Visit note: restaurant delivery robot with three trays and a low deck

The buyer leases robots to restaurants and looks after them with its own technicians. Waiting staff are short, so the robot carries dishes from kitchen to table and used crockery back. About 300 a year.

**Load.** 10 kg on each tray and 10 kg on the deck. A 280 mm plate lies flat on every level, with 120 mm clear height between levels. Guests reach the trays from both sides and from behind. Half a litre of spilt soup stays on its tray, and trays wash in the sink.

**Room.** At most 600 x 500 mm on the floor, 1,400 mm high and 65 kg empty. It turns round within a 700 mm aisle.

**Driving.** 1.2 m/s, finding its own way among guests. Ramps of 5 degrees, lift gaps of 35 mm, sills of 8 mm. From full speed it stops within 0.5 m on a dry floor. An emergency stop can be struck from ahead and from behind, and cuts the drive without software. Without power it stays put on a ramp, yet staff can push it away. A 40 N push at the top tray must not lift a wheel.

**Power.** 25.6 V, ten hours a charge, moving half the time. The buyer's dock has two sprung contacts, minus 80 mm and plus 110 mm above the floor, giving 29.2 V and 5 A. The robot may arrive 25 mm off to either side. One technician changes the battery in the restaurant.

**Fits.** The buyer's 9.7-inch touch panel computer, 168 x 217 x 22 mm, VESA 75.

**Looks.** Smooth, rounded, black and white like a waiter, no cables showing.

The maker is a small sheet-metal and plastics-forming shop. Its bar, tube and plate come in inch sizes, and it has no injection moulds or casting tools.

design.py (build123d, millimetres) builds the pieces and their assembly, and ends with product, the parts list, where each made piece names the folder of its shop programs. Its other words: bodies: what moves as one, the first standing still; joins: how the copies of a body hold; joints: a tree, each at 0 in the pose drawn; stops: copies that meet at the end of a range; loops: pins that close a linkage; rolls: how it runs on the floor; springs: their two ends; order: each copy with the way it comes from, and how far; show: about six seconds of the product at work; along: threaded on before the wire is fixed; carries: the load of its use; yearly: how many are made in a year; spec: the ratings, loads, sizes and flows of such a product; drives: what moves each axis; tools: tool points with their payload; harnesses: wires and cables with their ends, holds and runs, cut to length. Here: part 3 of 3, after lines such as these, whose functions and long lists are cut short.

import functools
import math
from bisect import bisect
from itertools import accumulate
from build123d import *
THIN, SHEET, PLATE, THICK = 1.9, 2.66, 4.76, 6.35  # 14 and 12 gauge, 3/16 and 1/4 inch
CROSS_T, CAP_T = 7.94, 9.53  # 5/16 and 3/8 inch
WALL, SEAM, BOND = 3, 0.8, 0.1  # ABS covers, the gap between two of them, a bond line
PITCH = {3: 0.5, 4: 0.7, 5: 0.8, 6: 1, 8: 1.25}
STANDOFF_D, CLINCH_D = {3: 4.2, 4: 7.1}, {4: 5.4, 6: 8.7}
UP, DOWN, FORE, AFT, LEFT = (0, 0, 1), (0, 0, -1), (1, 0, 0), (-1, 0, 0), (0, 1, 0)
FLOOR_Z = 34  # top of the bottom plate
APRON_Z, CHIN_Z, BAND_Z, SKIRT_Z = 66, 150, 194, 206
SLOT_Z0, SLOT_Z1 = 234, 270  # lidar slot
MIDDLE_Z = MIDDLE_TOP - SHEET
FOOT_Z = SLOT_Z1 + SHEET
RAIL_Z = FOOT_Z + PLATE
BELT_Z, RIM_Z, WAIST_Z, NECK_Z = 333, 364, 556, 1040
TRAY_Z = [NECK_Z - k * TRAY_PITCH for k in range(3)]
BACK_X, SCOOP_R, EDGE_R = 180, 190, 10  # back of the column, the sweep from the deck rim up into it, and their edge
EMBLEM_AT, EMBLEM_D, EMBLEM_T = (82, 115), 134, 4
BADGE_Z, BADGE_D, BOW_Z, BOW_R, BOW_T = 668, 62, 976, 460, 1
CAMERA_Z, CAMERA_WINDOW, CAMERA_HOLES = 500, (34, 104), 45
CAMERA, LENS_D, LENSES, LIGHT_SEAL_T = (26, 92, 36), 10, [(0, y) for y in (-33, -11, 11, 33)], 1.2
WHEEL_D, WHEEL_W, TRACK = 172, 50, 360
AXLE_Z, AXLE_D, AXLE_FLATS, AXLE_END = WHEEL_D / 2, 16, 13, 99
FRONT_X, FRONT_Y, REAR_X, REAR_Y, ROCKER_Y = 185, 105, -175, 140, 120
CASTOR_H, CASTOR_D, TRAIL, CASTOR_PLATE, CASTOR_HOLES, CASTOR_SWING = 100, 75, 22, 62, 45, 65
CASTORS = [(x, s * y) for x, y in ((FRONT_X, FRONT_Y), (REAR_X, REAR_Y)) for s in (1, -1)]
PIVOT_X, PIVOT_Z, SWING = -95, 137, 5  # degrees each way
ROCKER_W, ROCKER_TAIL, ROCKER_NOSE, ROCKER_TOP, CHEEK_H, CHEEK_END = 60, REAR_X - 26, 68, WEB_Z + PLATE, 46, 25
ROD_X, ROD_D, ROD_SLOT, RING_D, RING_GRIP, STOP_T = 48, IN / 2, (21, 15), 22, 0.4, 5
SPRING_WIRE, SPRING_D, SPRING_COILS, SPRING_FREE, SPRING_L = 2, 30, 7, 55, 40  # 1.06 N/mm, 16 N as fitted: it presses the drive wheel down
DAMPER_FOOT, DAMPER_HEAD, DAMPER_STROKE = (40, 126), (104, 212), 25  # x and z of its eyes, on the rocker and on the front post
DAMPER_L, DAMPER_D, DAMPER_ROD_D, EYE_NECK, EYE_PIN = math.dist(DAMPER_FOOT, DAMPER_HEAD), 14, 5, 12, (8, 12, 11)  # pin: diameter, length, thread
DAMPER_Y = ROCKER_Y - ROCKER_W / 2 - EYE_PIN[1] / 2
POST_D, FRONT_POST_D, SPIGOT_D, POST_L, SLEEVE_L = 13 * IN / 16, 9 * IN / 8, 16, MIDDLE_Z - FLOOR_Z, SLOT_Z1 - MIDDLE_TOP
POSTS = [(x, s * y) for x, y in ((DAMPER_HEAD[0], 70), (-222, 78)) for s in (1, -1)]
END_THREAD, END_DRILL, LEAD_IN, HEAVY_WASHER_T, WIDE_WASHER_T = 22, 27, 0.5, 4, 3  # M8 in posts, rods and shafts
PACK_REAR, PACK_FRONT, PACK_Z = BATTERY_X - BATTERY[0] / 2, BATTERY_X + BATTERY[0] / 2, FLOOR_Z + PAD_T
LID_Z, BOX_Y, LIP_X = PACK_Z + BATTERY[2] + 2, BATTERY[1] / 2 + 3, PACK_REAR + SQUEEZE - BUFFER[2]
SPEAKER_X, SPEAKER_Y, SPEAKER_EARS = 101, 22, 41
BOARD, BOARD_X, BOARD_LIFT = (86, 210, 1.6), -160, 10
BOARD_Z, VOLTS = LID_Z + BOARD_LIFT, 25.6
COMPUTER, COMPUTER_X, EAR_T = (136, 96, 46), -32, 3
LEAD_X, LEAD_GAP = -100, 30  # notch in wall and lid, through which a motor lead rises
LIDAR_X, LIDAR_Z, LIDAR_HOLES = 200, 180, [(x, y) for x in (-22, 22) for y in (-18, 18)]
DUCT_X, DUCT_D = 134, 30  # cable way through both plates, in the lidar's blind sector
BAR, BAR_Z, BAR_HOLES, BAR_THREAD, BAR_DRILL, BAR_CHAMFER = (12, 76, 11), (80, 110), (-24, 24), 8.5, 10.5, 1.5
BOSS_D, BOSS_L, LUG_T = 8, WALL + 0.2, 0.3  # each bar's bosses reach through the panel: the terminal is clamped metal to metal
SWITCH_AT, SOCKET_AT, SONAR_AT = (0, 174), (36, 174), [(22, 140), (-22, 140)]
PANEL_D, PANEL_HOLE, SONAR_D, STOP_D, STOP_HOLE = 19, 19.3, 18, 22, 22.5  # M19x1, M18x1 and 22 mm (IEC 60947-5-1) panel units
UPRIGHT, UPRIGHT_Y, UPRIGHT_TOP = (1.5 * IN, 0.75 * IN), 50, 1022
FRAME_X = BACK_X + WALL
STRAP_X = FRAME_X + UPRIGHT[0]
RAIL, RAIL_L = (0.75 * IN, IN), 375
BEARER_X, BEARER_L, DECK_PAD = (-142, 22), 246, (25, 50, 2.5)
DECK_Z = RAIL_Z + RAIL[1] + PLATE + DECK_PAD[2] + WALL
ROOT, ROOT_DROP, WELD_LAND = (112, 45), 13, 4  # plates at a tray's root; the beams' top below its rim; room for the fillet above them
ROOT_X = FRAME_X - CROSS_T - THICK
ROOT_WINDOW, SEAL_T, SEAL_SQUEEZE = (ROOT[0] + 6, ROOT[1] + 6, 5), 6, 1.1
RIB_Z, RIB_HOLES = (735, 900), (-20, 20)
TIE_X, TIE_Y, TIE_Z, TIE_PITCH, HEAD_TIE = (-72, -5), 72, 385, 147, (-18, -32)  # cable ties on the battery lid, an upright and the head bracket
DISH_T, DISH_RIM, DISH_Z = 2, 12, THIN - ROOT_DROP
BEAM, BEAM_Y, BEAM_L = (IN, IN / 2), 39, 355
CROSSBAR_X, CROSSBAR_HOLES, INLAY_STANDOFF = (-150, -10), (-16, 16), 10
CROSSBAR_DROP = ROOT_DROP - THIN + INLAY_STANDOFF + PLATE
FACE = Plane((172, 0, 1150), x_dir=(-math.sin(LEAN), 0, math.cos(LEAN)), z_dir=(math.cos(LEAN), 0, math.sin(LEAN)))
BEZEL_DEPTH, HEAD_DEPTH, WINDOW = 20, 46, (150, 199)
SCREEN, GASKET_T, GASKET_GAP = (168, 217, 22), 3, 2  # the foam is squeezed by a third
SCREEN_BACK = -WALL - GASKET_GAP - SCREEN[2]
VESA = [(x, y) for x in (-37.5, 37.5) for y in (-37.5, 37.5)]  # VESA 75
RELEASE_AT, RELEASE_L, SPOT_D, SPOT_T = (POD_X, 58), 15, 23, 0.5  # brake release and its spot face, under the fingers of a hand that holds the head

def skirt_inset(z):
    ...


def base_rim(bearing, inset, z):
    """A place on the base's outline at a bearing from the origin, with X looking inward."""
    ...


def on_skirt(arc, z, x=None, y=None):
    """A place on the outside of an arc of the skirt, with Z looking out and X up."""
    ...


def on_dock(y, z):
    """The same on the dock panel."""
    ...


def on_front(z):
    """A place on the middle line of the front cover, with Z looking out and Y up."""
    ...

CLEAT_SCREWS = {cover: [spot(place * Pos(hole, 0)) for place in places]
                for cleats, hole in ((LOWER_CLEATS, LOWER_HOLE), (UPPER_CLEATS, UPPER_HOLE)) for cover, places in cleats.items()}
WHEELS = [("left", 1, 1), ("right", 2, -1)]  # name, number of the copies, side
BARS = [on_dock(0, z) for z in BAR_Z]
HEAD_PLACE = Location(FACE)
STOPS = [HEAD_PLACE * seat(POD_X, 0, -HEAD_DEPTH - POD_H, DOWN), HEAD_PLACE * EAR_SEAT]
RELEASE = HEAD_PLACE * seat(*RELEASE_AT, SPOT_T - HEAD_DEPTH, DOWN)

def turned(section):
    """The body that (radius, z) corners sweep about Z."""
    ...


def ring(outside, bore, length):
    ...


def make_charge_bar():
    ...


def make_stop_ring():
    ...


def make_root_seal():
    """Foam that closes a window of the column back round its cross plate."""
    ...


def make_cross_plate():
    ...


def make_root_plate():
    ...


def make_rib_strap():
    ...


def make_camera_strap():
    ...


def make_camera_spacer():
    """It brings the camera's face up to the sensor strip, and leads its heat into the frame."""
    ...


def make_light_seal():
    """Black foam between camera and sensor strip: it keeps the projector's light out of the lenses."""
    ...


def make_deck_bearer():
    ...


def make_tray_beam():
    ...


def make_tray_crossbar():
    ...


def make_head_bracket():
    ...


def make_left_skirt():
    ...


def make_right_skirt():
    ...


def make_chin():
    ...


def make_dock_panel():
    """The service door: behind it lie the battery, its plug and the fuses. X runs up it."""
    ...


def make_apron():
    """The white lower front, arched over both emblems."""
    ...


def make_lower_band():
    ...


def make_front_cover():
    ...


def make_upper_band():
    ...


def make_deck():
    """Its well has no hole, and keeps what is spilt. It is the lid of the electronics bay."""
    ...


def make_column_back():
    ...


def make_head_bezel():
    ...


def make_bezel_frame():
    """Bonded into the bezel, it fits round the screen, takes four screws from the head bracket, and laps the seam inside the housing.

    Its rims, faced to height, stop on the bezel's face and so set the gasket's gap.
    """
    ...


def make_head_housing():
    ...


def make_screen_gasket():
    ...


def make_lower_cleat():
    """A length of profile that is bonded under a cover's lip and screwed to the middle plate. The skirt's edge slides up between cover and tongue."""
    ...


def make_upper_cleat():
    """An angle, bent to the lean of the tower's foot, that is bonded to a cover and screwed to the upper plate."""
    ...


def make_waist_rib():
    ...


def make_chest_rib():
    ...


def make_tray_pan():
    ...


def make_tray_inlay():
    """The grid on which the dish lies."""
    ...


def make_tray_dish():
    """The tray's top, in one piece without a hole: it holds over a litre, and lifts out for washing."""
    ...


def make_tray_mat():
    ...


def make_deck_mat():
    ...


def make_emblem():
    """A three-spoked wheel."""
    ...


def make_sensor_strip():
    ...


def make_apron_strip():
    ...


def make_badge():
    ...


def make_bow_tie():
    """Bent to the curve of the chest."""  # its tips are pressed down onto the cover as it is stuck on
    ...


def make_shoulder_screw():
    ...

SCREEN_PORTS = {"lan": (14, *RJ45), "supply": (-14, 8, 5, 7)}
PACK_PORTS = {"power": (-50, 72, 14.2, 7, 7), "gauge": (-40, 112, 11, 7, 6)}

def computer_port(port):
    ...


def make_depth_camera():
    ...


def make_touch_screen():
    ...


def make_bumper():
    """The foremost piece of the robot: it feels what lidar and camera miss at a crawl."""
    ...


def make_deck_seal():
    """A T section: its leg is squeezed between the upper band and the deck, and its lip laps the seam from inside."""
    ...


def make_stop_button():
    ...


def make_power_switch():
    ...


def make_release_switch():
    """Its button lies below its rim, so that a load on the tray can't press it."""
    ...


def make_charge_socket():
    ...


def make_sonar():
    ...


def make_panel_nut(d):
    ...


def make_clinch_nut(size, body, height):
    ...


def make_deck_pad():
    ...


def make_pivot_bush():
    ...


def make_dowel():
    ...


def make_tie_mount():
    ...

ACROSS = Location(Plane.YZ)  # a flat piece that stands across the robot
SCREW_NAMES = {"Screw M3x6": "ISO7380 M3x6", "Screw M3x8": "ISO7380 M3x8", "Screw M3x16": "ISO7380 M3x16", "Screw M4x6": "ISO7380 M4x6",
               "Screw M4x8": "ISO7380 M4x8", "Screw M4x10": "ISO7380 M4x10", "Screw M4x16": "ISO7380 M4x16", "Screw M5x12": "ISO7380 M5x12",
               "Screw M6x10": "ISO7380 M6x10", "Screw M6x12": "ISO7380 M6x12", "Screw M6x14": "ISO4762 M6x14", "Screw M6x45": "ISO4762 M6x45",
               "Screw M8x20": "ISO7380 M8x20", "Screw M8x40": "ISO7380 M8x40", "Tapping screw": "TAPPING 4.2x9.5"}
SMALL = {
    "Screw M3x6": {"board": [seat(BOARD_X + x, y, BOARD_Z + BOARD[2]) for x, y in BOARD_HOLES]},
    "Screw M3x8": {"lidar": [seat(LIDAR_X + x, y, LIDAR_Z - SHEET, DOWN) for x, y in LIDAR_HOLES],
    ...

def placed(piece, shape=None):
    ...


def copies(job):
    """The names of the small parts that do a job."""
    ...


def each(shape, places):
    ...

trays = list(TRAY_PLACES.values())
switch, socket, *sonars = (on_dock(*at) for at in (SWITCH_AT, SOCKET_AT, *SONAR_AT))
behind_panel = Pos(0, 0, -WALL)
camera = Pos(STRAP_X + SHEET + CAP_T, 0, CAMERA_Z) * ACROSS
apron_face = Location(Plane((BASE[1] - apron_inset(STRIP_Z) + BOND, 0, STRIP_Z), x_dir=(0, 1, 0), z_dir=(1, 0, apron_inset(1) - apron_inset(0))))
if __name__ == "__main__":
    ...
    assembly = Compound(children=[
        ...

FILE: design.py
        *each(make_deck_bearer(), [Pos(x, 0, RAIL_Z + RAIL[1]) for x in BEARER_X]),  # Deck bearer
        *each(make_cross_plate(), [tray * Pos(FRAME_X - CROSS_T, 0, -ROOT_DROP) * ACROSS for tray in trays]),  # Cross plate
        *each(make_rib_strap(), [Pos(STRAP_X, 0, z) * ACROSS for z in RIB_Z]),  # Rib strap
        Pos(STRAP_X, 0, CAMERA_Z) * ACROSS * make_camera_strap(),  # Camera strap-1
        camera * Pos(0, 0, -CAP_T) * make_camera_spacer(),  # Camera spacer-1
        camera * make_depth_camera(),  # Depth camera-1
        camera * Pos(0, 0, CAMERA[2]) * make_light_seal(),  # Light seal-1
        Location() * make_left_skirt(),  # Left skirt-1
        Location() * make_right_skirt(),  # Right skirt-1
        *each(make_emblem(), [on_skirt(arc, EMBLEM_AT[1], x=EMBLEM_AT[0]) for arc in (3, 7)]),  # Emblem
        Location() * make_chin(),  # Chin-1
        Location() * make_bumper(),  # Bumper-1
        on_dock(0, 0) * make_dock_panel(),  # Dock panel-1
        *each(make_charge_bar(), BARS),  # Charge bar
        switch * make_power_switch(),  # Power switch-1
        socket * make_charge_socket(),  # Charge socket-1
        RELEASE * make_release_switch(),  # Release switch-1
        *each(make_panel_nut(PANEL_D), [unit * behind_panel for unit in (switch, socket, RELEASE * Pos(0, 0, SPOT_T))]),  # Panel nut
        *each(make_sonar(), sonars),  # Sonar
        *each(make_panel_nut(SONAR_D), [sonar * behind_panel for sonar in sonars]),  # Sonar nut
        Location() * make_apron(),  # Apron-1
        apron_face * make_apron_strip(),  # Apron strip-1
        Location() * make_lower_band(),  # Lower band-1
        Location() * make_upper_band(),  # Upper band-1
        Location() * make_deck_seal(),  # Deck seal-1
        Location() * make_front_cover(),  # Front cover-1
        Pos(STRAP_X + SHEET, 0, RIB_Z[0]) * make_waist_rib(),  # Waist rib-1
        Pos(STRAP_X + SHEET, 0, RIB_Z[1]) * make_chest_rib(),  # Chest rib-1
        on_front(SLOT_Z1) * make_sensor_strip(),  # Sensor strip-1
        on_front(BADGE_Z) * make_badge(),  # Badge-1
        on_front(BOW_Z) * make_bow_tie(),  # Bow tie-1
        Location() * make_deck(),  # Deck-1
        Pos(0, 0, DECK_Z) * make_deck_mat(),  # Deck mat-1
        Location() * make_column_back(),  # Column back-1
        *each(make_root_seal(), [tray * Pos(FRAME_X - SEAL_T, 0, -ROOT_DROP) * ACROSS for tray in trays]),  # Root seal
        *each(make_root_plate(), [tray * Pos(ROOT_X, 0, -ROOT_DROP) * ACROSS for tray in trays]),  # Root plate
        *each(make_tray_beam(), [tray * Pos(ROOT_X, s * BEAM_Y, -ROOT_DROP - BEAM[1] / 2) for tray in trays for s in (1, -1)]),  # Tray beam
        *each(make_tray_crossbar(), [tray * Pos(x, 0, -CROSSBAR_DROP) for tray in trays for x in CROSSBAR_X]),  # Tray crossbar
        *each(make_tray_pan(), trays),  # Tray pan
        *each(make_tray_inlay(), [tray * Pos(0, 0, -ROOT_DROP) for tray in trays]),  # Tray inlay
        *each(make_tray_dish(), trays),  # Tray dish
        *each(make_tray_mat(), [tray * Pos(0, 0, DISH_Z + DISH_T) for tray in trays]),  # Tray mat
        Pos(FRAME_X, 0, NECK_Z) * make_head_bracket(),  # Head bracket-1
        HEAD_PLACE * Pos(0, 0, SCREEN_BACK) * make_touch_screen(),  # Touch screen-1
        HEAD_PLACE * Pos(0, 0, -WALL - GASKET_T) * make_screen_gasket(),  # Screen gasket-1
        HEAD_PLACE * make_head_bezel(),  # Head bezel-1
        HEAD_PLACE * make_bezel_frame(),  # Bezel frame-1
        HEAD_PLACE * make_head_housing(),  # Head housing-1
        *each(make_stop_button(), STOPS),  # Stop button
        *each(make_panel_nut(STOP_D), [stop * behind_panel for stop in STOPS]),  # Stop nut
        *placed("Lower cleat", make_lower_cleat()),  # Lower cleat
        *placed("Upper cleat", make_upper_cleat()),  # Upper cleat
        *placed("Tie mount", make_tie_mount()),  # Tie mount
        *placed("Deck pad", make_deck_pad()),  # Deck pad
        *placed("Pivot bush", make_pivot_bush()),  # Pivot bush
        *placed("Stop ring", make_stop_ring()),  # Stop ring
        *placed("Washer", ring(9, 4.3, 0.8)),  # Washer

        *placed("Heavy washer", ring(21, 8.4, HEAVY_WASHER_T)),  # Heavy washer
        *placed("Wide washer", ring(28, 9, WIDE_WASHER_T)),  # Wide washer
        *placed("Dowel", make_dowel()),  # Dowel
        *placed("Shoulder screw", make_shoulder_screw()),  # Shoulder screw
        *placed("Clinch nut M4", make_clinch_nut(4, 7.9, 2)),  # Clinch nut M4
        *placed("Clinch nut M6", make_clinch_nut(6, 11, 4)),  # Clinch nut M6
        *placed("Insert", turned([(2, -8), (2.5, -8), (2.5, 0), (2, 0)])),  # Insert
        *placed("Board standoff", ring(STANDOFF_D[3], 3, BOARD_LIFT)),  # Board standoff
        *placed("Head standoff", ring(STANDOFF_D[4], 4, HEAD_DEPTH - WALL + SCREEN_BACK)),  # Head standoff
        *placed("Tray standoff", ring(STANDOFF_D[4], 4, INLAY_STANDOFF)),  # Tray standoff
        *placed("Screw M3x6"),  # Screw M3x6
        *placed("Screw M3x8"),  # Screw M3x8
        *placed("Screw M3x16"),  # Screw M3x16
        *placed("Screw M4x6"),  # Screw M4x6
        *placed("Screw M4x8"),  # Screw M4x8
        *placed("Screw M4x10"),  # Screw M4x10
        *placed("Screw M4x16"),  # Screw M4x16
        *placed("Screw M5x12"),  # Screw M5x12
        *placed("Screw M6x10"),  # Screw M6x10
        *placed("Screw M6x12"),  # Screw M6x12
        *placed("Screw M6x14"),  # Screw M6x14
        *placed("Screw M6x45"),  # Screw M6x45
        *placed("Screw M8x20"),  # Screw M8x20
        *placed("Screw M8x40"),  # Screw M8x40
        *placed("Tapping screw"),  # Tapping screw
    ])


# ==== The product

def put(way, travel, *names):
    return {"put": list(names), "from": list(way), "travel": travel}


def drive(job, way=UP):
    return put(way, 25, *copies(job))


def group(name, first, *steps):
    return {"group": name, "steps": [{"put": [first]}, *steps]}


def some(piece, *numbers):
    return [f"{piece}-{n}" for n in numbers]


def castor(n):
    return [f"Castor {part}-{n}" for part in ("plate", "fork", "wheel")]


def tapped(size, spots, depth):
    return [{"male": False, "d": size, "pitch": PITCH[size], "from": [x, y, 0], "to": [x, y, depth]} for x, y in spots]


def panel_thread(d, length, male=True):
    return [{"male": male, "d": d, "pitch": 1, "from": [0, 0, 0], "to": [0, 0, -length]}]


def outward(place, sign=1):
    return tuple(place.z_axis.direction * sign)


STEEL, BLACK, WHITE = "mild steel S235", "black plastic", "white plastic"
MADE = [
    (STEEL, "zinc steel", ["Bottom plate", "Castor bracket", "Rocker", "Axle cap", "Head bracket", "Lidar bracket", "Upper cleat", "Battery gate"]),
    (STEEL, "black paint", ["Upper plate", "Dock frame", "Foot plate", "Foot rail", "Upright", "Gusset", "Deck bearer", "Cross plate", "Rib strap",
                            "Camera strap", "Root plate", "Tray beam", "Tray crossbar"]),
    ("galvanised steel DX51D", "zinc steel", ["Battery wall", "Battery lid"]),
    ("aluminium 6061-T6", "aluminium", ["Post", "Front post", "Pivot post", "Post sleeve", "Guide rod", "Spring cap", "Wheel carrier", "Castor shoe", "Camera spacer"]),
    ("aluminium 6063-T6", "aluminium", ["Lower cleat"]),
    ("aluminium 5052-H32", "aluminium", ["Tray inlay"]),
    ("aluminium 5052-H32", "black paint", ["Middle plate"]),
    ("alloy steel 42CrMo4", "steel", ["Pivot shaft", "Thrust collar"]),
    ("spring steel", "steel", ["Spring"]),
    ("brass C360", "nickel", ["Charge bar"]),
    ("rubber NR", "black rubber", ["Stop ring"]),
    ("rubber EPDM", "black rubber", ["Battery pad"]),
    ("foam", "black rubber", ["Battery buffer", "Screen gasket", "Light seal", "Root seal", "Hatch coaming", "Centre coaming", "Side coaming"]),  # closed cells, with an adhesive back
    ("silicone", "#e6e6e4 rubber", ["Tray mat"]),
    ("silicone", "#8a8a88 rubber", ["Deck mat"]),
    ("ABS", WHITE, ["Front cover", "Upper band", "Apron", "Lower band", "Waist rib", "Chest rib"]),
    ("ABS", BLACK, ["Left skirt", "Right skirt", "Chin", "Dock panel", "Slot core", "Deck", "Column back", "Tray pan", "Tray dish",
                    "Head bezel", "Bezel frame", "Head housing", "Bow tie"]),
    ("acrylic", WHITE, ["Emblem"]),
    ("acrylic", "#bcd8d4 plastic", ["Badge"]),
    ("acrylic", "#1c1612 plastic", ["Sensor strip", "Apron strip"]),  # a grade that passes infrared
    ("FR4", "green plastic", ["Power board"]),
]
HUB = ("brushless servo hub motor 24 V 200 W, 172 mm solid tyre, 4096-count encoder, spring-applied brake 6 Nm (coil 24 V 0.3 A), "
       "CAN driver with quick-stop input and terminator built in, IP65")
CASTOR = "swivel plate castor, 75 mm polyurethane wheel, ball bearings, 60 kg"
DAMPER = "double-acting hydraulic damper 14 mm, stroke 25 mm, bushed 8 mm eyes; at 50 mm/s 400 N inward and 150 N outward"
BOUGHT = {
    "Hub stator": {"bought": HUB, "material": "steel", "finish": "steel", "grams": 1800},
    "Hub rotor": {"bought": HUB, "material": "aluminium", "finish": "dark grey paint", "grams": 1100},
    "Tyre": {"bought": HUB, "material": "rubber", "finish": "black rubber", "grams": 420},
    "Castor plate": {"bought": CASTOR, "material": "steel", "finish": "zinc steel", "grams": 85},
    "Castor fork": {"bought": CASTOR, "material": "steel", "finish": "zinc steel", "grams": 165},
    "Castor wheel": {"bought": CASTOR, "material": "polyurethane", "finish": "dark grey plastic", "grams": 115},
    "Damper body": {"bought": DAMPER, "material": "steel", "finish": "black paint", "grams": 60},
    "Damper rod": {"bought": DAMPER, "material": "steel", "finish": "chrome", "grams": 18},
    "Shoulder screw": {"bought": "socket shoulder screw 8 x 12, M6, ISO 7379", "material": "steel", "finish": "blackened steel", "grams": 12,
                       "threads": [{"male": True, "d": 6, "pitch": PITCH[6], "from": [0, 0, 0], "to": [0, 0, -EYE_PIN[2]]}]},
    "Deck seal": {"bought": "self-adhesive closed-cell EPDM sealing strip, T section 12 x 4, cut to length", "material": "rubber EPDM", "finish": "black rubber", "grams": 12},
    "Pivot bush": {"bought": "oil-impregnated sintered bronze flanged bush 5/8 x 3/4 x 3/8 inch", "material": "sintered bronze", "finish": "bronze", "grams": 8},
    "Battery": {"bought": "LiFePO4 battery pack 8S 25.6 V 25 Ah 640 Wh with BMS protection, thermistor, charge gauge on CAN and XT60 socket",
                "finish": "#2a62b0 plastic", "grams": 6500},
    "Computer": {"bought": "fanless navigation computer 12 V 12 W with audio amplifier", "material": "aluminium", "finish": "dark grey paint", "grams": 650},
    "Lidar": {"bought": "lidar 905 nm, 270 degrees, 25 m, USB-C 5 V 2 W", "finish": BLACK, "grams": 170, "threads": tapped(3, LIDAR_HOLES, 7)},
    "Depth camera": {"bought": "infrared depth camera, 87 x 58 degrees, USB-C 5 V 2 W", "finish": "dark grey paint", "grams": 90,
                     "threads": tapped(3, [(0, s * CAMERA_HOLES / 2) for s in (1, -1)], 7)},
    "Touch screen": {"bought": "touch panel computer 9.7 inch 12 V 8 W with Wi-Fi and 4G antennas, VESA 75", "finish": "#4a4e55 plastic", "grams": 800,
                     "threads": tapped(4, VESA, 7)},
    "Speaker": {"bought": "boxed loudspeaker 70 x 30, 4 ohm 3 W", "finish": BLACK, "grams": 30},
    "Bumper": {"bought": "self-adhesive pressure-sensitive safety edge 29 x 15 with 8k2 end resistor, to 24 V 10 mA", "material": "rubber", "finish": "black rubber", "grams": 130},
    "Stop button": {"bought": "compact one-piece emergency stop button 22 mm, 27 mm behind the panel, latching, 2 NC contacts 30 V 1 A on a plug", "finish": "#c0281e plastic", "grams": 30,
                    "threads": panel_thread(STOP_D, 12)},
    "Power switch": {"bought": "latching push switch 19 mm 36 V 5 A", "finish": "steel", "grams": 22, "threads": panel_thread(PANEL_D, 12)},
    "Release switch": {"bought": "momentary push switch 19 mm, short body, sunk button with spring return, 1 NO contact 36 V 2 A on a plug", "finish": "steel", "grams": 14,
                       "threads": panel_thread(PANEL_D, 8)},
    "Charge socket": {"bought": "panel socket GX20 2-pin 36 V 10 A", "finish": "steel", "grams": 20, "threads": panel_thread(PANEL_D, 12)},
    "Sonar": {"bought": "ultrasonic range sensor M18, 5 V 20 mA", "finish": BLACK, "grams": 15, "threads": panel_thread(SONAR_D, 12)},
    **{name: {"bought": f"panel nut M{d}x1", "finish": "steel", "grams": 4, "threads": panel_thread(d, 3, male=False)}
       for name, d in (("Panel nut", PANEL_D), ("Sonar nut", SONAR_D), ("Stop nut", STOP_D))},
    "Grommet": {"bought": "open grommet, 30 mm hole, 24 mm bore", "material": "rubber", "finish": "black rubber", "grams": 4},
    "Tie mount": {"bought": "self-adhesive cable tie mount 19 x 19", "material": "PA6", "finish": WHITE, "grams": 1},
    "Deck pad": {"bought": "self-adhesive nylon hook-and-loop fastener 25 x 50, mated pair", "material": "PA6", "finish": BLACK, "grams": 2},
    "Wide washer": {"bought": "wide washer 9 x 28 x 3, ISO 7094", "material": "steel", "finish": "zinc steel", "grams": 13},
    "Heavy washer": {"bought": "heavy washer 8.4 x 21 x 4, DIN 7349", "material": "steel", "finish": "zinc steel", "grams": 9},
    "Dowel": {"bought": "ISO2338 5x12"},
    "Washer": {"bought": "ISO7089 M4"}, "Clinch nut M4": {"bought": "CLINCH M4"}, "Clinch nut M6": {"bought": "CLINCH M6"}, "Insert": {"bought": "INSERT M4x8"},
    "Board standoff": {"bought": "STANDOFF M3x10"}, "Head standoff": {"bought": "STANDOFF M4x16"}, "Tray standoff": {"bought": "STANDOFF M4x10"},
    **{piece: {"bought": name, "finish": "blackened steel"} for piece, name in SCREW_NAMES.items()},
}
CORNERS = ["front left", "front right", "rear left", "rear right"]
FACING, BACKING = tuple(FACE.z_dir), tuple(-FACE.z_dir)

JOINS = [
    # Column frame and tray frames: MIG fillets, made in a jig before coating
    *[[f"{a}-{n}", "Foot plate-1", "weld"] for a in ("Upright", "Foot rail") for n in (1, 2)],
    *[[f"{a}-{n}", f"{b}-{n}", "weld"] for a, b in (("Foot rail", "Upright"), ("Gusset", "Upright"), ("Gusset", "Foot rail")) for n in (1, 2)],
    *[[bar, f"Upright-{n}", "weld"] for bar in [*some("Cross plate", 1, 2, 3), *some("Rib strap", 1, 2), "Camera strap-1"] for n in (1, 2)],
    *[[f"Deck bearer-{k}", f"Foot rail-{n}", "weld"] for k in (1, 2) for n in (1, 2)],
    *[[bar, beam, "weld"] for t in (1, 2, 3) for bar in [f"Root plate-{t}", *some("Tray crossbar", 2 * t - 1, 2 * t)] for beam in some("Tray beam", 2 * t - 1, 2 * t)],
    *[[f"{part}-{n}", f"Pivot post-{(n + 1) // 2}", "press"] for part in ("Pivot bush", "Dowel") for n in (1, 2, 3, 4)],
    *[[part, host, "press"] for job, host in [("column nuts", "Upper plate-1"), ("cleat nuts", "Upper plate-1"), ("core nuts", "Middle plate-1"),
                                              ("ear nuts", "Lidar bracket-1"), ("wall 1 nuts", "Battery wall-1"), ("wall 2 nuts", "Battery wall-2"),
                                              ("board standoffs", "Battery lid-1"), ("gate nut", "Battery lid-1"), ("head standoffs", "Head bracket-1"),
                                              ("rib 1 inserts", "Waist rib-1"), ("rib 2 inserts", "Chest rib-1"), ("frame inserts", "Bezel frame-1"),
                                              *[(f"tray {t} standoffs", f"Tray inlay-{t}") for t in (1, 2, 3)]] for part in copies(job)],
    # Cleats, ribs and bezel frame: methacrylate adhesive, cured with the cleats screwed to a spare plate.
    *[[part, f"{cover}-1", "glue"] for cover in CLEAT_SCREWS for part in copies(f"{cover} cleats")],
    *[[f"{part}-1", "Front cover-1", "glue"] for part in ("Waist rib", "Chest rib", "Sensor strip", "Badge", "Bow tie")],
    *[[f"Stop ring-{n + k}", f"{host}-{n}", "glue"] for n in (1, 2) for k, host in ((0, "Guide rod"), (2, "Spring cap"))],
    *[[part, host, "glue"] for side, n, _ in WHEELS
      for job, host in (("lid mounts", "Battery lid-1"), ("mount", f"Battery wall-{n}"), ("column mounts", f"Upright-{n}")) for part in copies(f"{side} {job}")],
    *[[pad, host, "glue"] for k, pad in enumerate(copies("deck pads")) for host in ("Deck-1", f"Deck bearer-{k // 3 + 1}")],
    *[[f"Charge bar-{n}", "Dock panel-1", "glue"] for n in (1, 2)],
    *[[f"Root seal-{t}", f"Cross plate-{t}", "glue"] for t in (1, 2, 3)],
    *[[a, b, "glue"] for a, b in (("Emblem-1", "Left skirt-1"), ("Emblem-2", "Right skirt-1"), ("Apron strip-1", "Apron-1"), ("Bumper-1", "Chin-1"),
                                  ("Battery pad-1", "Bottom plate-1"), ("Battery buffer-1", "Battery gate-1"), ("Light seal-1", "Depth camera-1"),
                                  ("Bezel frame-1", "Head bezel-1"), ("Screen gasket-1", "Head bezel-1"), ("Deck seal-1", "Upper band-1"),
                                  ("Hatch coaming-1", "Middle plate-1"), (*copies("head mount"), "Head bracket-1"))],
    *[[part, "Upper plate-1", "glue"] for part in ("Centre coaming-1", *some("Side coaming", 1, 2))],
    # Dishes and mats lie in their recesses and come out for washing
    *[[f"{a}-{t}", f"{b}-{t}", "rests"] for t in (1, 2, 3) for a, b in (("Tray dish", "Tray inlay"), ("Tray mat", "Tray dish"))], ["Deck mat-1", "Deck-1", "rests"],
]

PANEL_UNITS = [("Power switch-1", "Panel nut-1"), ("Charge socket-1", "Panel nut-2"), ("Sonar-1", "Sonar nut-1"), ("Sonar-2", "Sonar nut-2")]
OUT, INWARD = outward(BARS[0]), outward(BARS[0], -1)  # of the dock panel
ORDER = [
    # Running gear
    {"put": ["Bottom plate-1"]},
    group("front castors", "Castor bracket-1", put(DOWN, 30, *castor(1)), put(DOWN, 30, *castor(2)), drive("front castors", DOWN)),
    put(UP, 110, "@front castors"), drive("castor bracket", DOWN),
    put(UP, 30, "Dock frame-1"), put(UP, 30, *some("Post", 1, 2)), drive("post washers", DOWN), drive("post feet", DOWN),
    put(UP, 30, *some("Front post", 1, 2)), drive("front post washers", DOWN), drive("front post feet", DOWN),
    put(UP, 30, *some("Guide rod", 1, 2)), drive("rod washers", DOWN), drive("rod feet", DOWN), put(UP, 50, *copies("lower rings")),
    put(UP, 30, *some("Speaker", 1, 2)), drive("speakers"),
    *[step for side, n, s in WHEELS for step in (
        group(f"{side} pivot post", f"Pivot post-{n}", drive(f"{side} inner bush", (0, -s, 0)), drive(f"{side} outer bush", (0, s, 0)), drive(f"{side} dowels", DOWN)),
        group(f"{side} rocker", f"Rocker-{n}", {"put": [f"Thrust collar-{n}"], "path": [[0, -s * 10, 0], [0, 0, 50]]}, put(DOWN, 60, f"@{side} pivot post"),
              put((0, -s, 0), 70, f"Pivot shaft-{n}"), drive(f"{side} end washer", (0, s, 0)), drive(f"{side} pivot", (0, s, 0)),
              put(DOWN, 30, f"Castor shoe-{n}"), drive(f"{side} shoe"), put(DOWN, 30, *castor(n + 2)), drive(f"{side} castor", DOWN),
              put(DOWN, 30, f"Wheel carrier-{n}"), put((0, s, 0), 70, f"Hub stator-{n}", f"Hub rotor-{n}", f"Tyre-{n}"),
              put(DOWN, 90, f"Axle cap-{n}"), put(DOWN, 50, *copies(f"{side} axle"))),
        put(UP, 240, f"@{side} rocker"))], drive("pivot feet", DOWN),
    *[step for side, n, s in WHEELS for step in (
        {"put": [f"Damper body-{n}", f"Damper rod-{n}"], "path": [[-30, 0, 0], [0, 0, 160]]},
        drive(f"{side} damper foot", (0, -s, 0)), drive(f"{side} damper head", (0, s, 0)))],
    drive("upper rings"), put(UP, 50, *some("Spring", 1, 2)), put(UP, 50, *some("Spring cap", 1, 2)), put(UP, 50, *copies("rod heads")),
    # Battery and electronics
    *[step for side, n, s in WHEELS for step in (
        group(f"wall {n}", f"Battery wall-{n}", drive(f"wall {n} nuts", DOWN), drive(f"{side} mount", (0, s, 0))), put(UP, 240, f"@wall {n}"))], drive("battery walls"),
    put(UP, 240, "Battery pad-1"),
    group("lid", "Battery lid-1", drive("board standoffs", DOWN), drive("gate nut", FORE), drive("left lid mounts"), drive("right lid mounts")),
    put(UP, 160, "@lid"), drive("battery lid"),
    put(UP, 130, "Power board-1"), drive("board"), put(UP, 130, "Computer-1"), drive("computer"),
    put(AFT, 330, "Battery-1"),
    group("gate", "Battery gate-1", put(FORE, 10, "Battery buffer-1")), {"put": ["@gate"], "path": [[0, 0, 9], [-60, 0, 0]]}, drive("gate", AFT),
    group("chin", "Chin-1", put(FORE, 80, "Bumper-1")), put(DOWN, 160, "@chin"), drive("Chin hem", DOWN),
    group("dock", "Dock panel-1", put(OUT, 20, *some("Charge bar", 1, 2)), drive("bar washers", INWARD), drive("charge bars", INWARD),
          *[put(way, 30, name) for unit, nut in PANEL_UNITS for name, way in ((unit, OUT), (nut, INWARD))]),
    put(AFT, 60, "@dock"), drive("dock panel", OUT),
    # Lidar slot
    group("slot floor", "Middle plate-1", drive("core nuts", DOWN)),
    group("middle plate", "Lidar bracket-1", drive("ear nuts", DOWN), put(UP, 60, "Lidar-1"), drive("lidar", DOWN), put(UP, 50, "@slot floor"), drive("lidar bracket"),
          put(UP, 20, "Grommet-1"), put(UP, 50, "Slot core-1"), drive("slot core"), put(UP, 50, "Hatch coaming-1")),
    put(UP, 120, "@middle plate"),
    group("lower band", "Lower band-1", drive("Lower band cleats", DOWN)), put(AFT, 350, "@lower band"), drive("Lower band"),
    group("apron", "Apron-1", drive("Apron cleats", DOWN), put(FORE, 10, "Apron strip-1")), put(FORE, 250, "@apron"), drive("Apron"),
    put(UP, 45, *some("Post sleeve", 1, 2, 3, 4)),
    group("upper plate", "Upper plate-1", drive("column nuts", DOWN), drive("cleat nuts", DOWN), put(UP, 20, "Grommet-2"),
          put(UP, 20, "Centre coaming-1", *some("Side coaming", 1, 2))),
    put(UP, 30, "@upper plate"), drive("upper plate"),
    # Column and head
    group("column", "Foot plate-1", put(UP, 30, *some("Upright", 1, 2)), put(UP, 30, *some("Foot rail", 1, 2)),
          put((0, 1, 0), 30, "Gusset-1"), put((0, -1, 0), 30, "Gusset-2"), put(UP, 30, *some("Deck bearer", 1, 2)),
          put(AFT, 30, *some("Cross plate", 1, 2, 3)), put(FORE, 30, *some("Rib strap", 1, 2), "Camera strap-1")),
    put(UP, 30, "@column"), drive("column"),
    put((0, -1, 0), 10, *copies("left column mounts")), put(LEFT, 10, *copies("right column mounts")),
    put(FORE, 30, "Camera spacer-1"), put(FORE, 30, "Depth camera-1"), drive("camera", AFT), put(FORE, 10, "Light seal-1"),
    group("screen", "Head bracket-1", drive("head standoffs", FACING), put(FACING, 30, "Touch screen-1"), drive("screen", BACKING), drive("head mount", BACKING)),
    put(UP, 60, "@screen"), drive("head bracket", FORE),
    # Covers
    *[group(f"rib {k}", rib, drive(f"rib {k} inserts", AFT)) for k, rib in ((1, "Waist rib-1"), (2, "Chest rib-1"))],
    group("front cover", "Front cover-1", drive("Front cover cleats", AFT), put(AFT, 60, "@rib 1"), put(AFT, 60, "@rib 2"),
          put(FORE, 10, "Sensor strip-1"), put(FORE, 10, "Badge-1", "Bow tie-1")),
    put(FORE, 250, "@front cover"), drive("Front cover"), drive("ribs", AFT),
    group("upper band", "Upper band-1", drive("Upper band cleats", DOWN), put(UP, 20, "Deck seal-1")), put(AFT, 350, "@upper band"), drive("Upper band"),
    drive("deck pads"), {"put": ["Deck-1"], "path": [[-8, 0, 6], [0, 0, 30], [-500, 0, 0]]}, put(UP, 60, "Deck mat-1"),
    put(AFT, 20, *some("Root seal", 1, 2, 3)), put(AFT, 80, "Column back-1"), drive("column back", AFT),
    group("bezel frame", "Bezel frame-1", drive("frame inserts", BACKING)),
    group("bezel", "Head bezel-1", put(BACKING, 30, "Screen gasket-1"), put(BACKING, 30, "@bezel frame")), put(FACING, 40, "@bezel"), drive("bezel", BACKING),
    group("housing", "Head housing-1", put(BACKING, 30, "Stop button-1", "Release switch-1"), put(FACING, 30, "Stop nut-1", "Panel nut-3"),
          put(outward(STOPS[1]), 30, "Stop button-2"), {"put": ["Stop nut-2"], "path": [outward(STOPS[1], -26), tuple(FACE.z_dir * 60)]}),
    put(AFT, 80, "@housing"), drive("housing", BACKING),
    # Trays, from the top down
    *[step for t in (1, 2, 3) for step in (
        group(f"tray frame {t}", f"Root plate-{t}", put(AFT, 20, *some("Tray beam", 2 * t - 1, 2 * t)), put(DOWN, 20, *some("Tray crossbar", 2 * t - 1, 2 * t))),
        put(AFT, 30, f"@tray frame {t}"), {"put": copies(f"tray {t} root"), "path": [[-80, 0, 0], [0, 0, 60]]},
        group(f"inlay {t}", f"Tray inlay-{t}", drive(f"tray {t} standoffs")),
        {"put": [f"@inlay {t}"], "path": [[0, 0, 2], [-450, 0, 0]]},
        {"put": [f"Tray pan-{t}"], "path": [[-5, 0, -3], [0, 0, -16], [-50, 0, -36]]}, drive(f"tray {t} pan", DOWN),
        {"put": [f"Tray dish-{t}"], "turn": {"at": [BACK_X, 0, TRAY_Z[t - 1]], "axis": LEFT, "angle": 3}, "path": [[-20, 0, 0], [0, 0, 14], [-450, 0, 0]]},
        put(UP, 20, f"Tray mat-{t}"))],
    # Skirts: last, from below on the stand; their upper edges go up into the cleats
    *[step for side, n, s in WHEELS for step in (
        group(f"{side} skirt", f"{side.title()} skirt-1", put((0, s, 0), 10, f"Emblem-{n}")),
        put(DOWN, 220, f"@{side} skirt"), drive(f"{side.title()} skirt hem", DOWN))],
]


def on_board(ref):
    return {"board": "Power board-1", "ref": ref}


def end(unit, by, at, out, row, **more):
    return {"on": unit, "by": by, "at": tuple(at), "out": tuple(out), "row": row, **more}


def in_head(x, y, z):
    return tuple(FACE.from_local_coords((x, y, z)))


def on_computer(port, by):
    mouth = computer_port(port)
    return end("Computer-1", by, mouth.origin + Vector(COMPUTER_X, 0, BOARD_Z), mouth.z_dir, tuple(mouth.x_dir))


def on_battery(port, by):
    return end("Battery-1", by, (PACK_REAR, *PACK_PORTS[port][:2]), AFT, LEFT)


def on_screen(port, by):
    return end("Touch screen-1", by, in_head(-SCREEN[0] / 2, SCREEN_PORTS[port][0], SCREEN_BACK + SCREEN[2] / 2), -FACE.x_dir, LEFT)


def behind_dock(unit, by, at, pitch):
    return end(unit, by, (on_dock(*at) * Pos(0, 0, -22)).position, INWARD, LEFT, pitch=pitch)


def on_bar(n, y):
    return end(copies("charge bars")[2 * n + (y > 0)], "ring M4", (BARS[n] * Pos(0, y, -BOSS_L)).position, BARS[n].y_axis.direction * (1 if y > 0 else -1), INWARD)


def on_mount(job, n, lift):
    """A tie through a mount, round a bundle whose middle lies lift above the mount's bridge."""
    place = SMALL["Tie mount"][job][n] * Pos(0, 0, 5 + lift)
    return {"tie": copies(job)[n], "at": tuple(place.position), "along": tuple(place.x_axis.direction)}


def on_post(n, lift):
    """Harness tape round a front post, with the bundle on its inner side, away from the damper."""
    x, y = POSTS[n - 1]
    return {"by": "tape", "on": f"Front post-{n}", "at": (x, y - math.copysign(FRONT_POST_D / 2 + lift, y), 160), "along": FORE}


def up_the_column(*names):
    return [step for name in names for step in (TIE_PITCH + 1, name)]


# Rails; all five fuses are mini blades in holders along the board's rear edge, behind the dock panel
#   PACK, +24V: battery, 25.6 V, 13 A (30 A for seconds), fuse 20 A; harness Battery to J1. Its gauge and thermistor report on CAN: harness Gauge to J11
#   MOTORS: +24V through relay K1, once K3 has precharged it; 6 A a motor (15 A for seconds), fuses 10 A. A diode leads braking current back to the pack
#   CHARGE: 29.2 V, 5 A from the bars or the socket, through diodes, fuse 7.5 A; harness Dock to J6
#   VIN: +24V through a fuse of 3 A and the power switch; harness Dock to J6
#   BRAKE: VIN through relay K2, 0.3 A a coil. Without it the springs close both brakes: 12 Nm holds 95 kg on a ramp of 5 degrees 1.7 times over
#   +12V: converter U1, 3 A: computer 1 A, screen 0.7 A, relay coils 0.15 A
#   +5V, +3V3: regulators U2 and U3, 0.1 A: sonars, controller, gyro, CAN
# Loads and inputs
#   Hub motors with their drivers and encoders: J2 and J3; brake, RUN and CAN on J4 and J5; harnesses Left motor and Right motor
#   Stop buttons, on the head's left flank and on its back, in series: harness Head to J8. One contact drops RUN, and the drivers brake along a ramp of
#     1.6 m/s2 whatever the load: 0.45 m from 1.2 m/s at a friction of 0.4, with all castors down; 0.6 m on a wet floor of 0.3.
#     The other drops K1, K2 and K3 about 1.3 s later, without the controller: the drives are cut and the brakes close. A new start is given on the screen
#   Release switch: harness Head to J8. While it is held and K2 is off, it opens the brakes, so that the robot can be pushed; let go, they close.
#     With a flat or tripped pack, a charger or a spare pack on the charge socket feeds it
#   Bumper: J9, harness Bumper. A touch or a broken lead drops RUN through comparator U7.  Sonars: inputs J10; harness Sonars
#   Lidar and depth camera: USB of the computer, 5 V, 0.4 A each.  Speakers: its amplifier.  Screen: its LAN, and +12V from J8
STOP_SOCKETS = [(stop * Pos(0, 0, -23)).position - FACE.x_dir * STOP_D / 2 for stop in STOPS]
COLUMN_TIES = ["u0", "u1", "u2", "u3", "u4"]
HARNESSES = [
    {"name": "Battery", "after": copies("gate")[-1],
     "ends": {"pack": on_battery("power", "XT60"), "board": on_board("J1")},
     "holds": {"post": {"tie": "Post-2", "at": (POSTS[3][0], POSTS[3][1] + POST_D / 2 + 3.7, LID_Z + 22), "along": UP}},
     "runs": [["pack", 120, (-238, -56, 100), "post", 105, (-204, -56, 214), "board"]],
     "wires": [["GND", "pack.1", "board.1", "AWG14 silicone black", 13], ["PACK", "pack.2", "board.2", "AWG14 silicone red", 13]]},
    {"name": "Gauge", "after": copies("gate")[-1],
     "ends": {"pack": on_battery("gauge", "JST XH 3"), "board": on_board("J11")},
     "runs": [{"via": ["pack", 165, (-222, -48, 140), (-208, -56, 182), (-180, -78, 190), "board"], "cover": "twisted"}],
     "wires": [[net, f"pack.{k}", f"board.{k}", f"AWG26 {colour}", 0.05] for k, (net, colour) in enumerate((("CANH", "yellow"), ("CANL", "green"), ("GND", "black")), 1)]},
    *[{"name": f"{side.title()} motor", "after": copies("computer")[-1],
       "ends": {"hub": end(f"Hub stator-{n}", "lead", (0, s * AXLE_END, AXLE_Z), (0, -s, 0), FORE, pitch=1.2), "power": on_board(f"J{n + 1}"), "control": on_board(f"J{n + 3}")},
       "holds": {"wall": on_mount(f"{side} mount", 0, 3.5)},
       "runs": [{"via": ["hub", 145, (-25, s * 76, 76), (-75, s * 76, 66), "wall"], "cover": "braid"}, ["wall", 145, (LEAD_X + 3, s * 75, LID_Z), (-112, s * 76, 198), "power"],
                {"via": ["wall", 125, (LEAD_X - 3, s * 78, LID_Z), (-116, s * 85, 184), "control"], "cover": "twisted"}],
       "wires": [["GND", "hub.1", "power.1", "AWG16 silicone black", 6], [f"MOTOR_{side[0].upper()}", "hub.2", "power.2", "AWG16 silicone red", 6],
                 *[[net, f"hub.{k + 2}", f"control.{k}", f"AWG24 silicone {colour}", amps] for k, (net, colour, amps) in enumerate((
                     ("BRAKE", "orange", 0.3), ("GND", "brown", 0.3), ("RUN", "blue", 0.01), ("CANH", "yellow", 0.05), ("CANL", "green", 0.05), ("GND", "black", 0.05)), 1)]]}
      for side, n, s in WHEELS],
    *[{"name": f"{side.title()} speaker", "after": copies("computer")[-1],
       "ends": {"speaker": end(f"Speaker-{n}", "lead", (SPEAKER_X - 25, s * SPEAKER_Y, FLOOR_Z + 17), UP, LEFT, pitch=1.5), "amplifier": on_computer(f"{side} speaker", "JST PH 2")},
       "holds": {"lid": {"by": "tape", "on": "Battery lid-1", "at": (PACK_FRONT + THIN + 1.2, s * 32, LID_Z - 14), "along": UP}},
       "runs": [{"via": ["speaker", 125, (95, s * 26, 80), "lid", 55, "amplifier"], "cover": "twisted"}],
       "wires": [[f"{side} voice+", "speaker.1", "amplifier.1", "AWG26 red", 0.9], [f"{side} voice-", "speaker.2", "amplifier.2", "AWG26 black", 0.9]]} for side, n, s in WHEELS],
    {"name": "Link", "after": copies("computer")[-1],
     "ends": {"board": on_board("J7"), "supply": on_computer("supply", "Micro-Fit 1x2"), "serial": on_computer("serial", "JST XH 3")},
     "runs": [["board", 165, (-110, 72, 205), (-55, 86, 195), "supply"], {"via": ["board", 105, (-115, 72, 198), "serial"], "cover": "twisted"}],
     "wires": [["+12V", "board.1", "supply.1", "AWG22 yellow", 1], ["GND", "board.4", "supply.2", "AWG22 black", 1],
               ["TX>RX", "board.2", "serial.1", "AWG26 white", 0.01], ["RX>TX", "board.3", "serial.2", "AWG26 green", 0.01], ["GND", "board.5", "serial.3", "AWG26 black", 0.01]]},
    {"name": "Bumper", "after": copies("Chin hem")[-1],
     "ends": {"board": on_board("J9"), "bumper": end("Bumper-1", "lead", base_rim(-12, 3, APRON_Z - 3).position, UP, LEFT, pitch=1.2)},
     "holds": {"rear": on_mount("right lid mounts", 0, 1.2), "front": on_mount("right lid mounts", 1, 1.2), "post": on_post(2, 1.2),
               "chin": {"by": "tape", "on": "Chin-1", "at": tuple(base_rim(-12, skirt_inset(CHIN_Z - 15) - 1.2, CHIN_Z - 15).position), "along": DOWN}},
     "runs": [{"via": ["board", 145, (-150, -66, 196), (-105, -62, 176), "rear", TIE_X[1] - TIE_X[0] + 1, "front"], "cover": "twisted"},
              {"via": ["front", 112, (45, -64, 162), "post"], "cover": "sleeve"}, {"via": ["post", 195, (235, -58, 172), "chin", 75, "bumper"], "cover": "twisted"}],
     "wires": [["EDGE", "board.1", "bumper.1", "AWG26 blue", 0.01], ["GND", "board.2", "bumper.2", "AWG26 black", 0.01]]},
    {"name": "Dock", "after": copies("gate")[-1],
     "ends": {"board": on_board("J6"), "switch": behind_dock("Power switch-1", "solder", SWITCH_AT, 6), "socket": behind_dock("Charge socket-1", "solder", SOCKET_AT, 6),
              "plus": on_bar(1, BAR_HOLES[1]), "minus": on_bar(0, BAR_HOLES[1])},
     "runs": [["board", 125, "switch"], ["board", 120, "socket"],
              ["board", 190, (-205, 44, 205), (-228, 54, 160), "plus"], ["board", 230, (-203, 48, 210), (-224, 60, 160), (-236, 60, 105), "minus"]],
     "wires": [["SWITCH", "board.1", "switch.1", "AWG22 orange", 1.6], ["VIN", "board.2", "switch.2", "AWG22 orange", 1.6],
               ["BARS", "board.3", "plus.1", "AWG18 red", 5], ["GND", "board.4", "minus.1", "AWG18 black", 5],
               ["SOCKET", "board.5", "socket.1", "AWG18 red", 5], ["GND", "board.6", "socket.2", "AWG18 black", 5]]},
    {"name": "Sonars", "after": copies("dock panel")[-1],
     "ends": {"board": on_board("J10"), "L": behind_dock("Sonar-1", "lead", SONAR_AT[0], 1.2), "R": behind_dock("Sonar-2", "lead", SONAR_AT[1], 1.2)},
     "runs": [{"via": ["board", 140, (-212, -42, 190), (-222, -12, 160), "L"], "cover": "twisted"}, {"via": ["board", 125, (-212, -50, 195), (-224, -46, 160), "R"], "cover": "twisted"}],
     "wires": [[net.format(side), f"board.{4 * n + k + 1}", f"{side}.{k + 1}", f"AWG26 {colour}", 0.02] for n, side in enumerate("LR")
               for k, (net, colour) in enumerate((("+5V", "red"), ("ECHO_{}", "white"), ("TRIG_{}", "yellow"), ("GND", "black")))]},
    {"name": "Lidar", "after": "@middle plate",
     "ends": {"computer": on_computer("lidar", "USB-A"), "lidar": end("Lidar-1", "USB-C", (LIDAR_X, 0, LIDAR_Z), DOWN, FORE)},
     "runs": [["computer", 195, (125, 18, 160), (175, 6, 120), "lidar"]],
     "cables": [{"kind": "USB cable", "d": 3.2, "from": "computer", "to": "lidar", "amps": 0.4}]},
    {"name": "Camera", "after": copies("camera")[-1],
     "ends": {"computer": on_computer("camera", "USB-A"),
              "camera": end("Depth camera-1", "USB-C", (STRAP_X + SHEET + CAP_T + 14, 0, CAMERA_Z - CAMERA[1] / 2), DOWN, FORE)},
     "holds": {"u0": {"tie": "Upright-2", "at": (STRAP_X - 6, 2 + UPRIGHT[1] / 2 - UPRIGHT_Y, 350), "along": UP}},
     "runs": [["computer", 290, (125, 0, 190), (DUCT_X + 5, -2, MIDDLE_Z), (DUCT_X + 5, -2, FOOT_Z), (165, -8, 292), (200, -28, 312), "u0", 105, "camera"]],
     "cables": [{"kind": "USB cable", "d": 3.2, "from": "computer", "to": "camera", "amps": 0.4}]},
    {"name": "LAN", "after": copies("head bracket")[-1],
     "ends": {"computer": on_computer("lan", "RJ45"), "screen": on_screen("lan", "RJ45")},
     "holds": {name: on_mount("right column mounts", k, 2.5) for k, name in enumerate(COLUMN_TIES)},
     "runs": [["computer", 310, (115, -14, 190), (DUCT_X - 3, -5, MIDDLE_Z), (DUCT_X - 3, -5, FOOT_Z), (158, -16, 297), (188, -32, 316),
               "u0", *up_the_column(*COLUMN_TIES[1:]), 81, "screen"]],
     "cables": [{"kind": "Cat6", "d": 3.8, "from": "computer", "to": "screen", "amps": 0.05}]},
    {"name": "Head", "after": copies("head bracket")[-1],
     "ends": {"board": on_board("J8"), "screen": on_screen("supply", "Micro-Fit 1x2"),
              "stop": end("Stop button-1", "JST PH 4", STOP_SOCKETS[0], -FACE.x_dir, LEFT),
              "flank": end("Stop button-2", "JST PH 4", STOP_SOCKETS[1], -FACE.x_dir, FACING),
              "release": end("Release switch-1", "JST PH 2", (RELEASE * Pos(0, 0, 4 - RELEASE_L)).position + Vector(LEFT) * PANEL_D / 2, LEFT, tuple(FACE.x_dir))},
     "holds": {**{name: hold | {"after": copies("computer")[-1]} for name, hold in
                  (("rear", on_mount("left lid mounts", 0, 3)), ("front", on_mount("left lid mounts", 1, 3)), ("post", on_post(1, 3)))},
               **{name: on_mount("left column mounts", k, 3) for k, name in enumerate(COLUMN_TIES)}, "bracket": on_mount("head mount", 0, 2.2)},
     "runs": [{"via": ["board", 115, (-135, 48, 196), (-104, 63, 168), "rear", TIE_X[1] - TIE_X[0] + 1, "front", 112, "post", 310, (138, 32, 180), (DUCT_X - 2, 5, MIDDLE_Z),
                       (DUCT_X - 2, 5, FOOT_Z), (158, 16, 295), (190, 32, 316), "u0", *up_the_column(*COLUMN_TIES[1:])], "cover": "braid"},
              ["u4", 95, "screen"],
              {"via": ["u4", 180, in_head(-101, -46, -17), in_head(-88, -48, -31), in_head(-55, -34, -38), "bracket"], "cover": "twisted"},
              ["bracket", 115, in_head(20, -12, -39), "stop"], {"via": ["bracket", 112, in_head(2, -50, -40), in_head(4, -90, -40), "flank"], "cover": "sleeve"},
              ["bracket", 145, in_head(12, 0, -37), in_head(48, 28, -37), "release"]],
     "wires": [["+12V", "board.1", "screen.1", "AWG22 yellow", 0.7], ["GND", "board.5", "screen.2", "AWG22 black", 0.7],
               ["+12V", "board.2", "stop.1", "AWG24 red", 0.01], ["STOP LINK", "stop.2", "flank.1", "AWG24 blue", 0.01], ["STOP", "board.6", "flank.2", "AWG24 blue", 0.01],
               ["+12V", "board.3", "stop.3", "AWG24 red", 0.01], ["LOOP LINK", "stop.4", "flank.3", "AWG24 white", 0.01], ["LOOP", "board.7", "flank.4", "AWG24 white", 0.01],
               ["SWITCH", "board.4", "release.1", "AWG24 orange", 0.6], ["RELEASE", "board.8", "release.2", "AWG24 violet", 0.6]]},
]

product = {
    "name": "Three-tray restaurant delivery robot",
    "yearly": 300,
    "pieces": {**{name: {"folder": name.lower().replace(" ", "_"), "material": material, "finish": finish} for material, finish, names in MADE for name in names},
               **BOUGHT},
    "bodies": {
        "chassis": ["Bottom plate-1"],
        **{f"{side} rocker": [*[f"{piece}-{n}" for piece in ("Rocker", "Pivot shaft", "Thrust collar", "Wheel carrier", "Axle cap", "Hub stator", "Castor shoe")],
                              f"Castor plate-{n + 2}", *[part for job in ("end washer", "pivot", "axle", "shoe", "castor", "damper foot") for part in copies(f"{side} {job}")]]
           for side, n, _ in WHEELS},
        **{f"{side} damper {part}": [f"Damper {part}-{n}"] for side, n, _ in WHEELS for part in ("body", "rod")},
        **{f"{side} wheel": [f"Hub rotor-{n}", f"Tyre-{n}"] for side, n, _ in WHEELS},
        **{f"{corner} {part}": [f"Castor {part}-{k + 1}"] for k, corner in enumerate(CORNERS) for part in ("fork", "wheel")},
    },
    "joins": JOINS,
    "joints": [
        *[joint for side, _, s in WHEELS for joint in (
            {"name": f"{side} suspension", "type": "hinge", "on": "chassis", "moves": f"{side} rocker", "at": [PIVOT_X, s * ROCKER_Y, PIVOT_Z], "axis": [0, 1, 0],
             "range": [-SWING, SWING]},
            {"name": f"{side} damper eye", "type": "hinge", "on": "chassis", "moves": f"{side} damper body", "at": [DAMPER_HEAD[0], s * DAMPER_Y, DAMPER_HEAD[1]], "axis": LEFT},
            {"name": f"{side} damper", "type": "slide", "on": f"{side} damper body", "moves": f"{side} damper rod", "at": [DAMPER_FOOT[0], s * DAMPER_Y, DAMPER_FOOT[1]],
             "axis": [DAMPER_FOOT[0] - DAMPER_HEAD[0], 0, DAMPER_FOOT[1] - DAMPER_HEAD[1]]},
            {"name": f"{side} drive", "type": "hinge", "on": f"{side} rocker", "moves": f"{side} wheel", "at": [0, s * TRACK / 2, AXLE_Z], "axis": [0, 1, 0]})],
        *[joint for corner, (x, y), body in zip(CORNERS, CASTORS, ("chassis", "chassis", "left rocker", "right rocker")) for joint in (
            {"name": f"{corner} swivel", "type": "hinge", "on": body, "moves": f"{corner} fork", "at": [x, y, CASTOR_H - 8], "axis": UP},
            {"name": f"{corner} castor", "type": "hinge", "on": f"{corner} fork", "moves": f"{corner} wheel", "at": [x - TRAIL, y, CASTOR_D / 2], "axis": [0, 1, 0]})],
    ],
    "stops": [{"joint": f"{side} suspension", "at": at, "between": [f"Rocker-{n}", f"Stop ring-{n + k}"]} for side, n, _ in WHEELS for at, k in ((SWING, 0), (-SWING, 2))],
    "loops": [{"between": [f"{side} damper rod", f"{side} rocker"], "at": [DAMPER_FOOT[0], s * DAMPER_Y, DAMPER_FOOT[1]], "axis": LEFT} for side, _, s in WHEELS],
    "springs": [{"copy": f"Spring-{n}", "from": ["chassis", [ROD_X, s * ROCKER_Y, ROCKER_TOP + SPRING_L]], "to": [f"{side} rocker", [ROD_X, s * ROCKER_Y, ROCKER_TOP]]}
                for side, n, s in WHEELS],
    # Direct drive: 800 degrees a second is 1.2 m/s
    "drives": [{"joint": f"{side} drive", "by": [f"Hub stator-{n}", f"Hub rotor-{n}"], "rated": 7, "peak": 18, "speed": 800, "brake": True} for side, n, _ in WHEELS],
    "rolls": {"along": FORE, "wheels": [*[[f"{side} drive", f"Tyre-{n}"] for side, n, _ in WHEELS],
                                        *[[f"{corner} castor", f"Castor wheel-{k + 1}"] for k, corner in enumerate(CORNERS)]]},
    "tools": [*[{"on": f"Tray inlay-{k + 1}", "at": [-28, 0, z - ROOT_DROP + THIN], "payload_kg": 10} for k, z in enumerate(TRAY_Z)],
              {"on": "Deck-1", "at": [-30, 0, DECK_Z], "payload_kg": 10}],
    "carries": [{"on": [level], "newtons": 100} for level in (*some("Tray inlay", 1, 2, 3), "Deck-1")],
    "harnesses": HARNESSES,
    "order": ORDER,
    "show": [{"move": {"roll": 900}, "seconds": 2.5},
             {"move": {"roll": 900}, "seconds": 0.8},
             {"move": {"roll": 780, **{f"{corner} swivel": 180 for corner in CORNERS}}, "seconds": 0.8},
             {"move": {"roll": 0}, "seconds": 2}],
    "spec": {"size": [545, 455, 1260], "grams": 50000, "volts": VOLTS, "run_hours": 10},
}
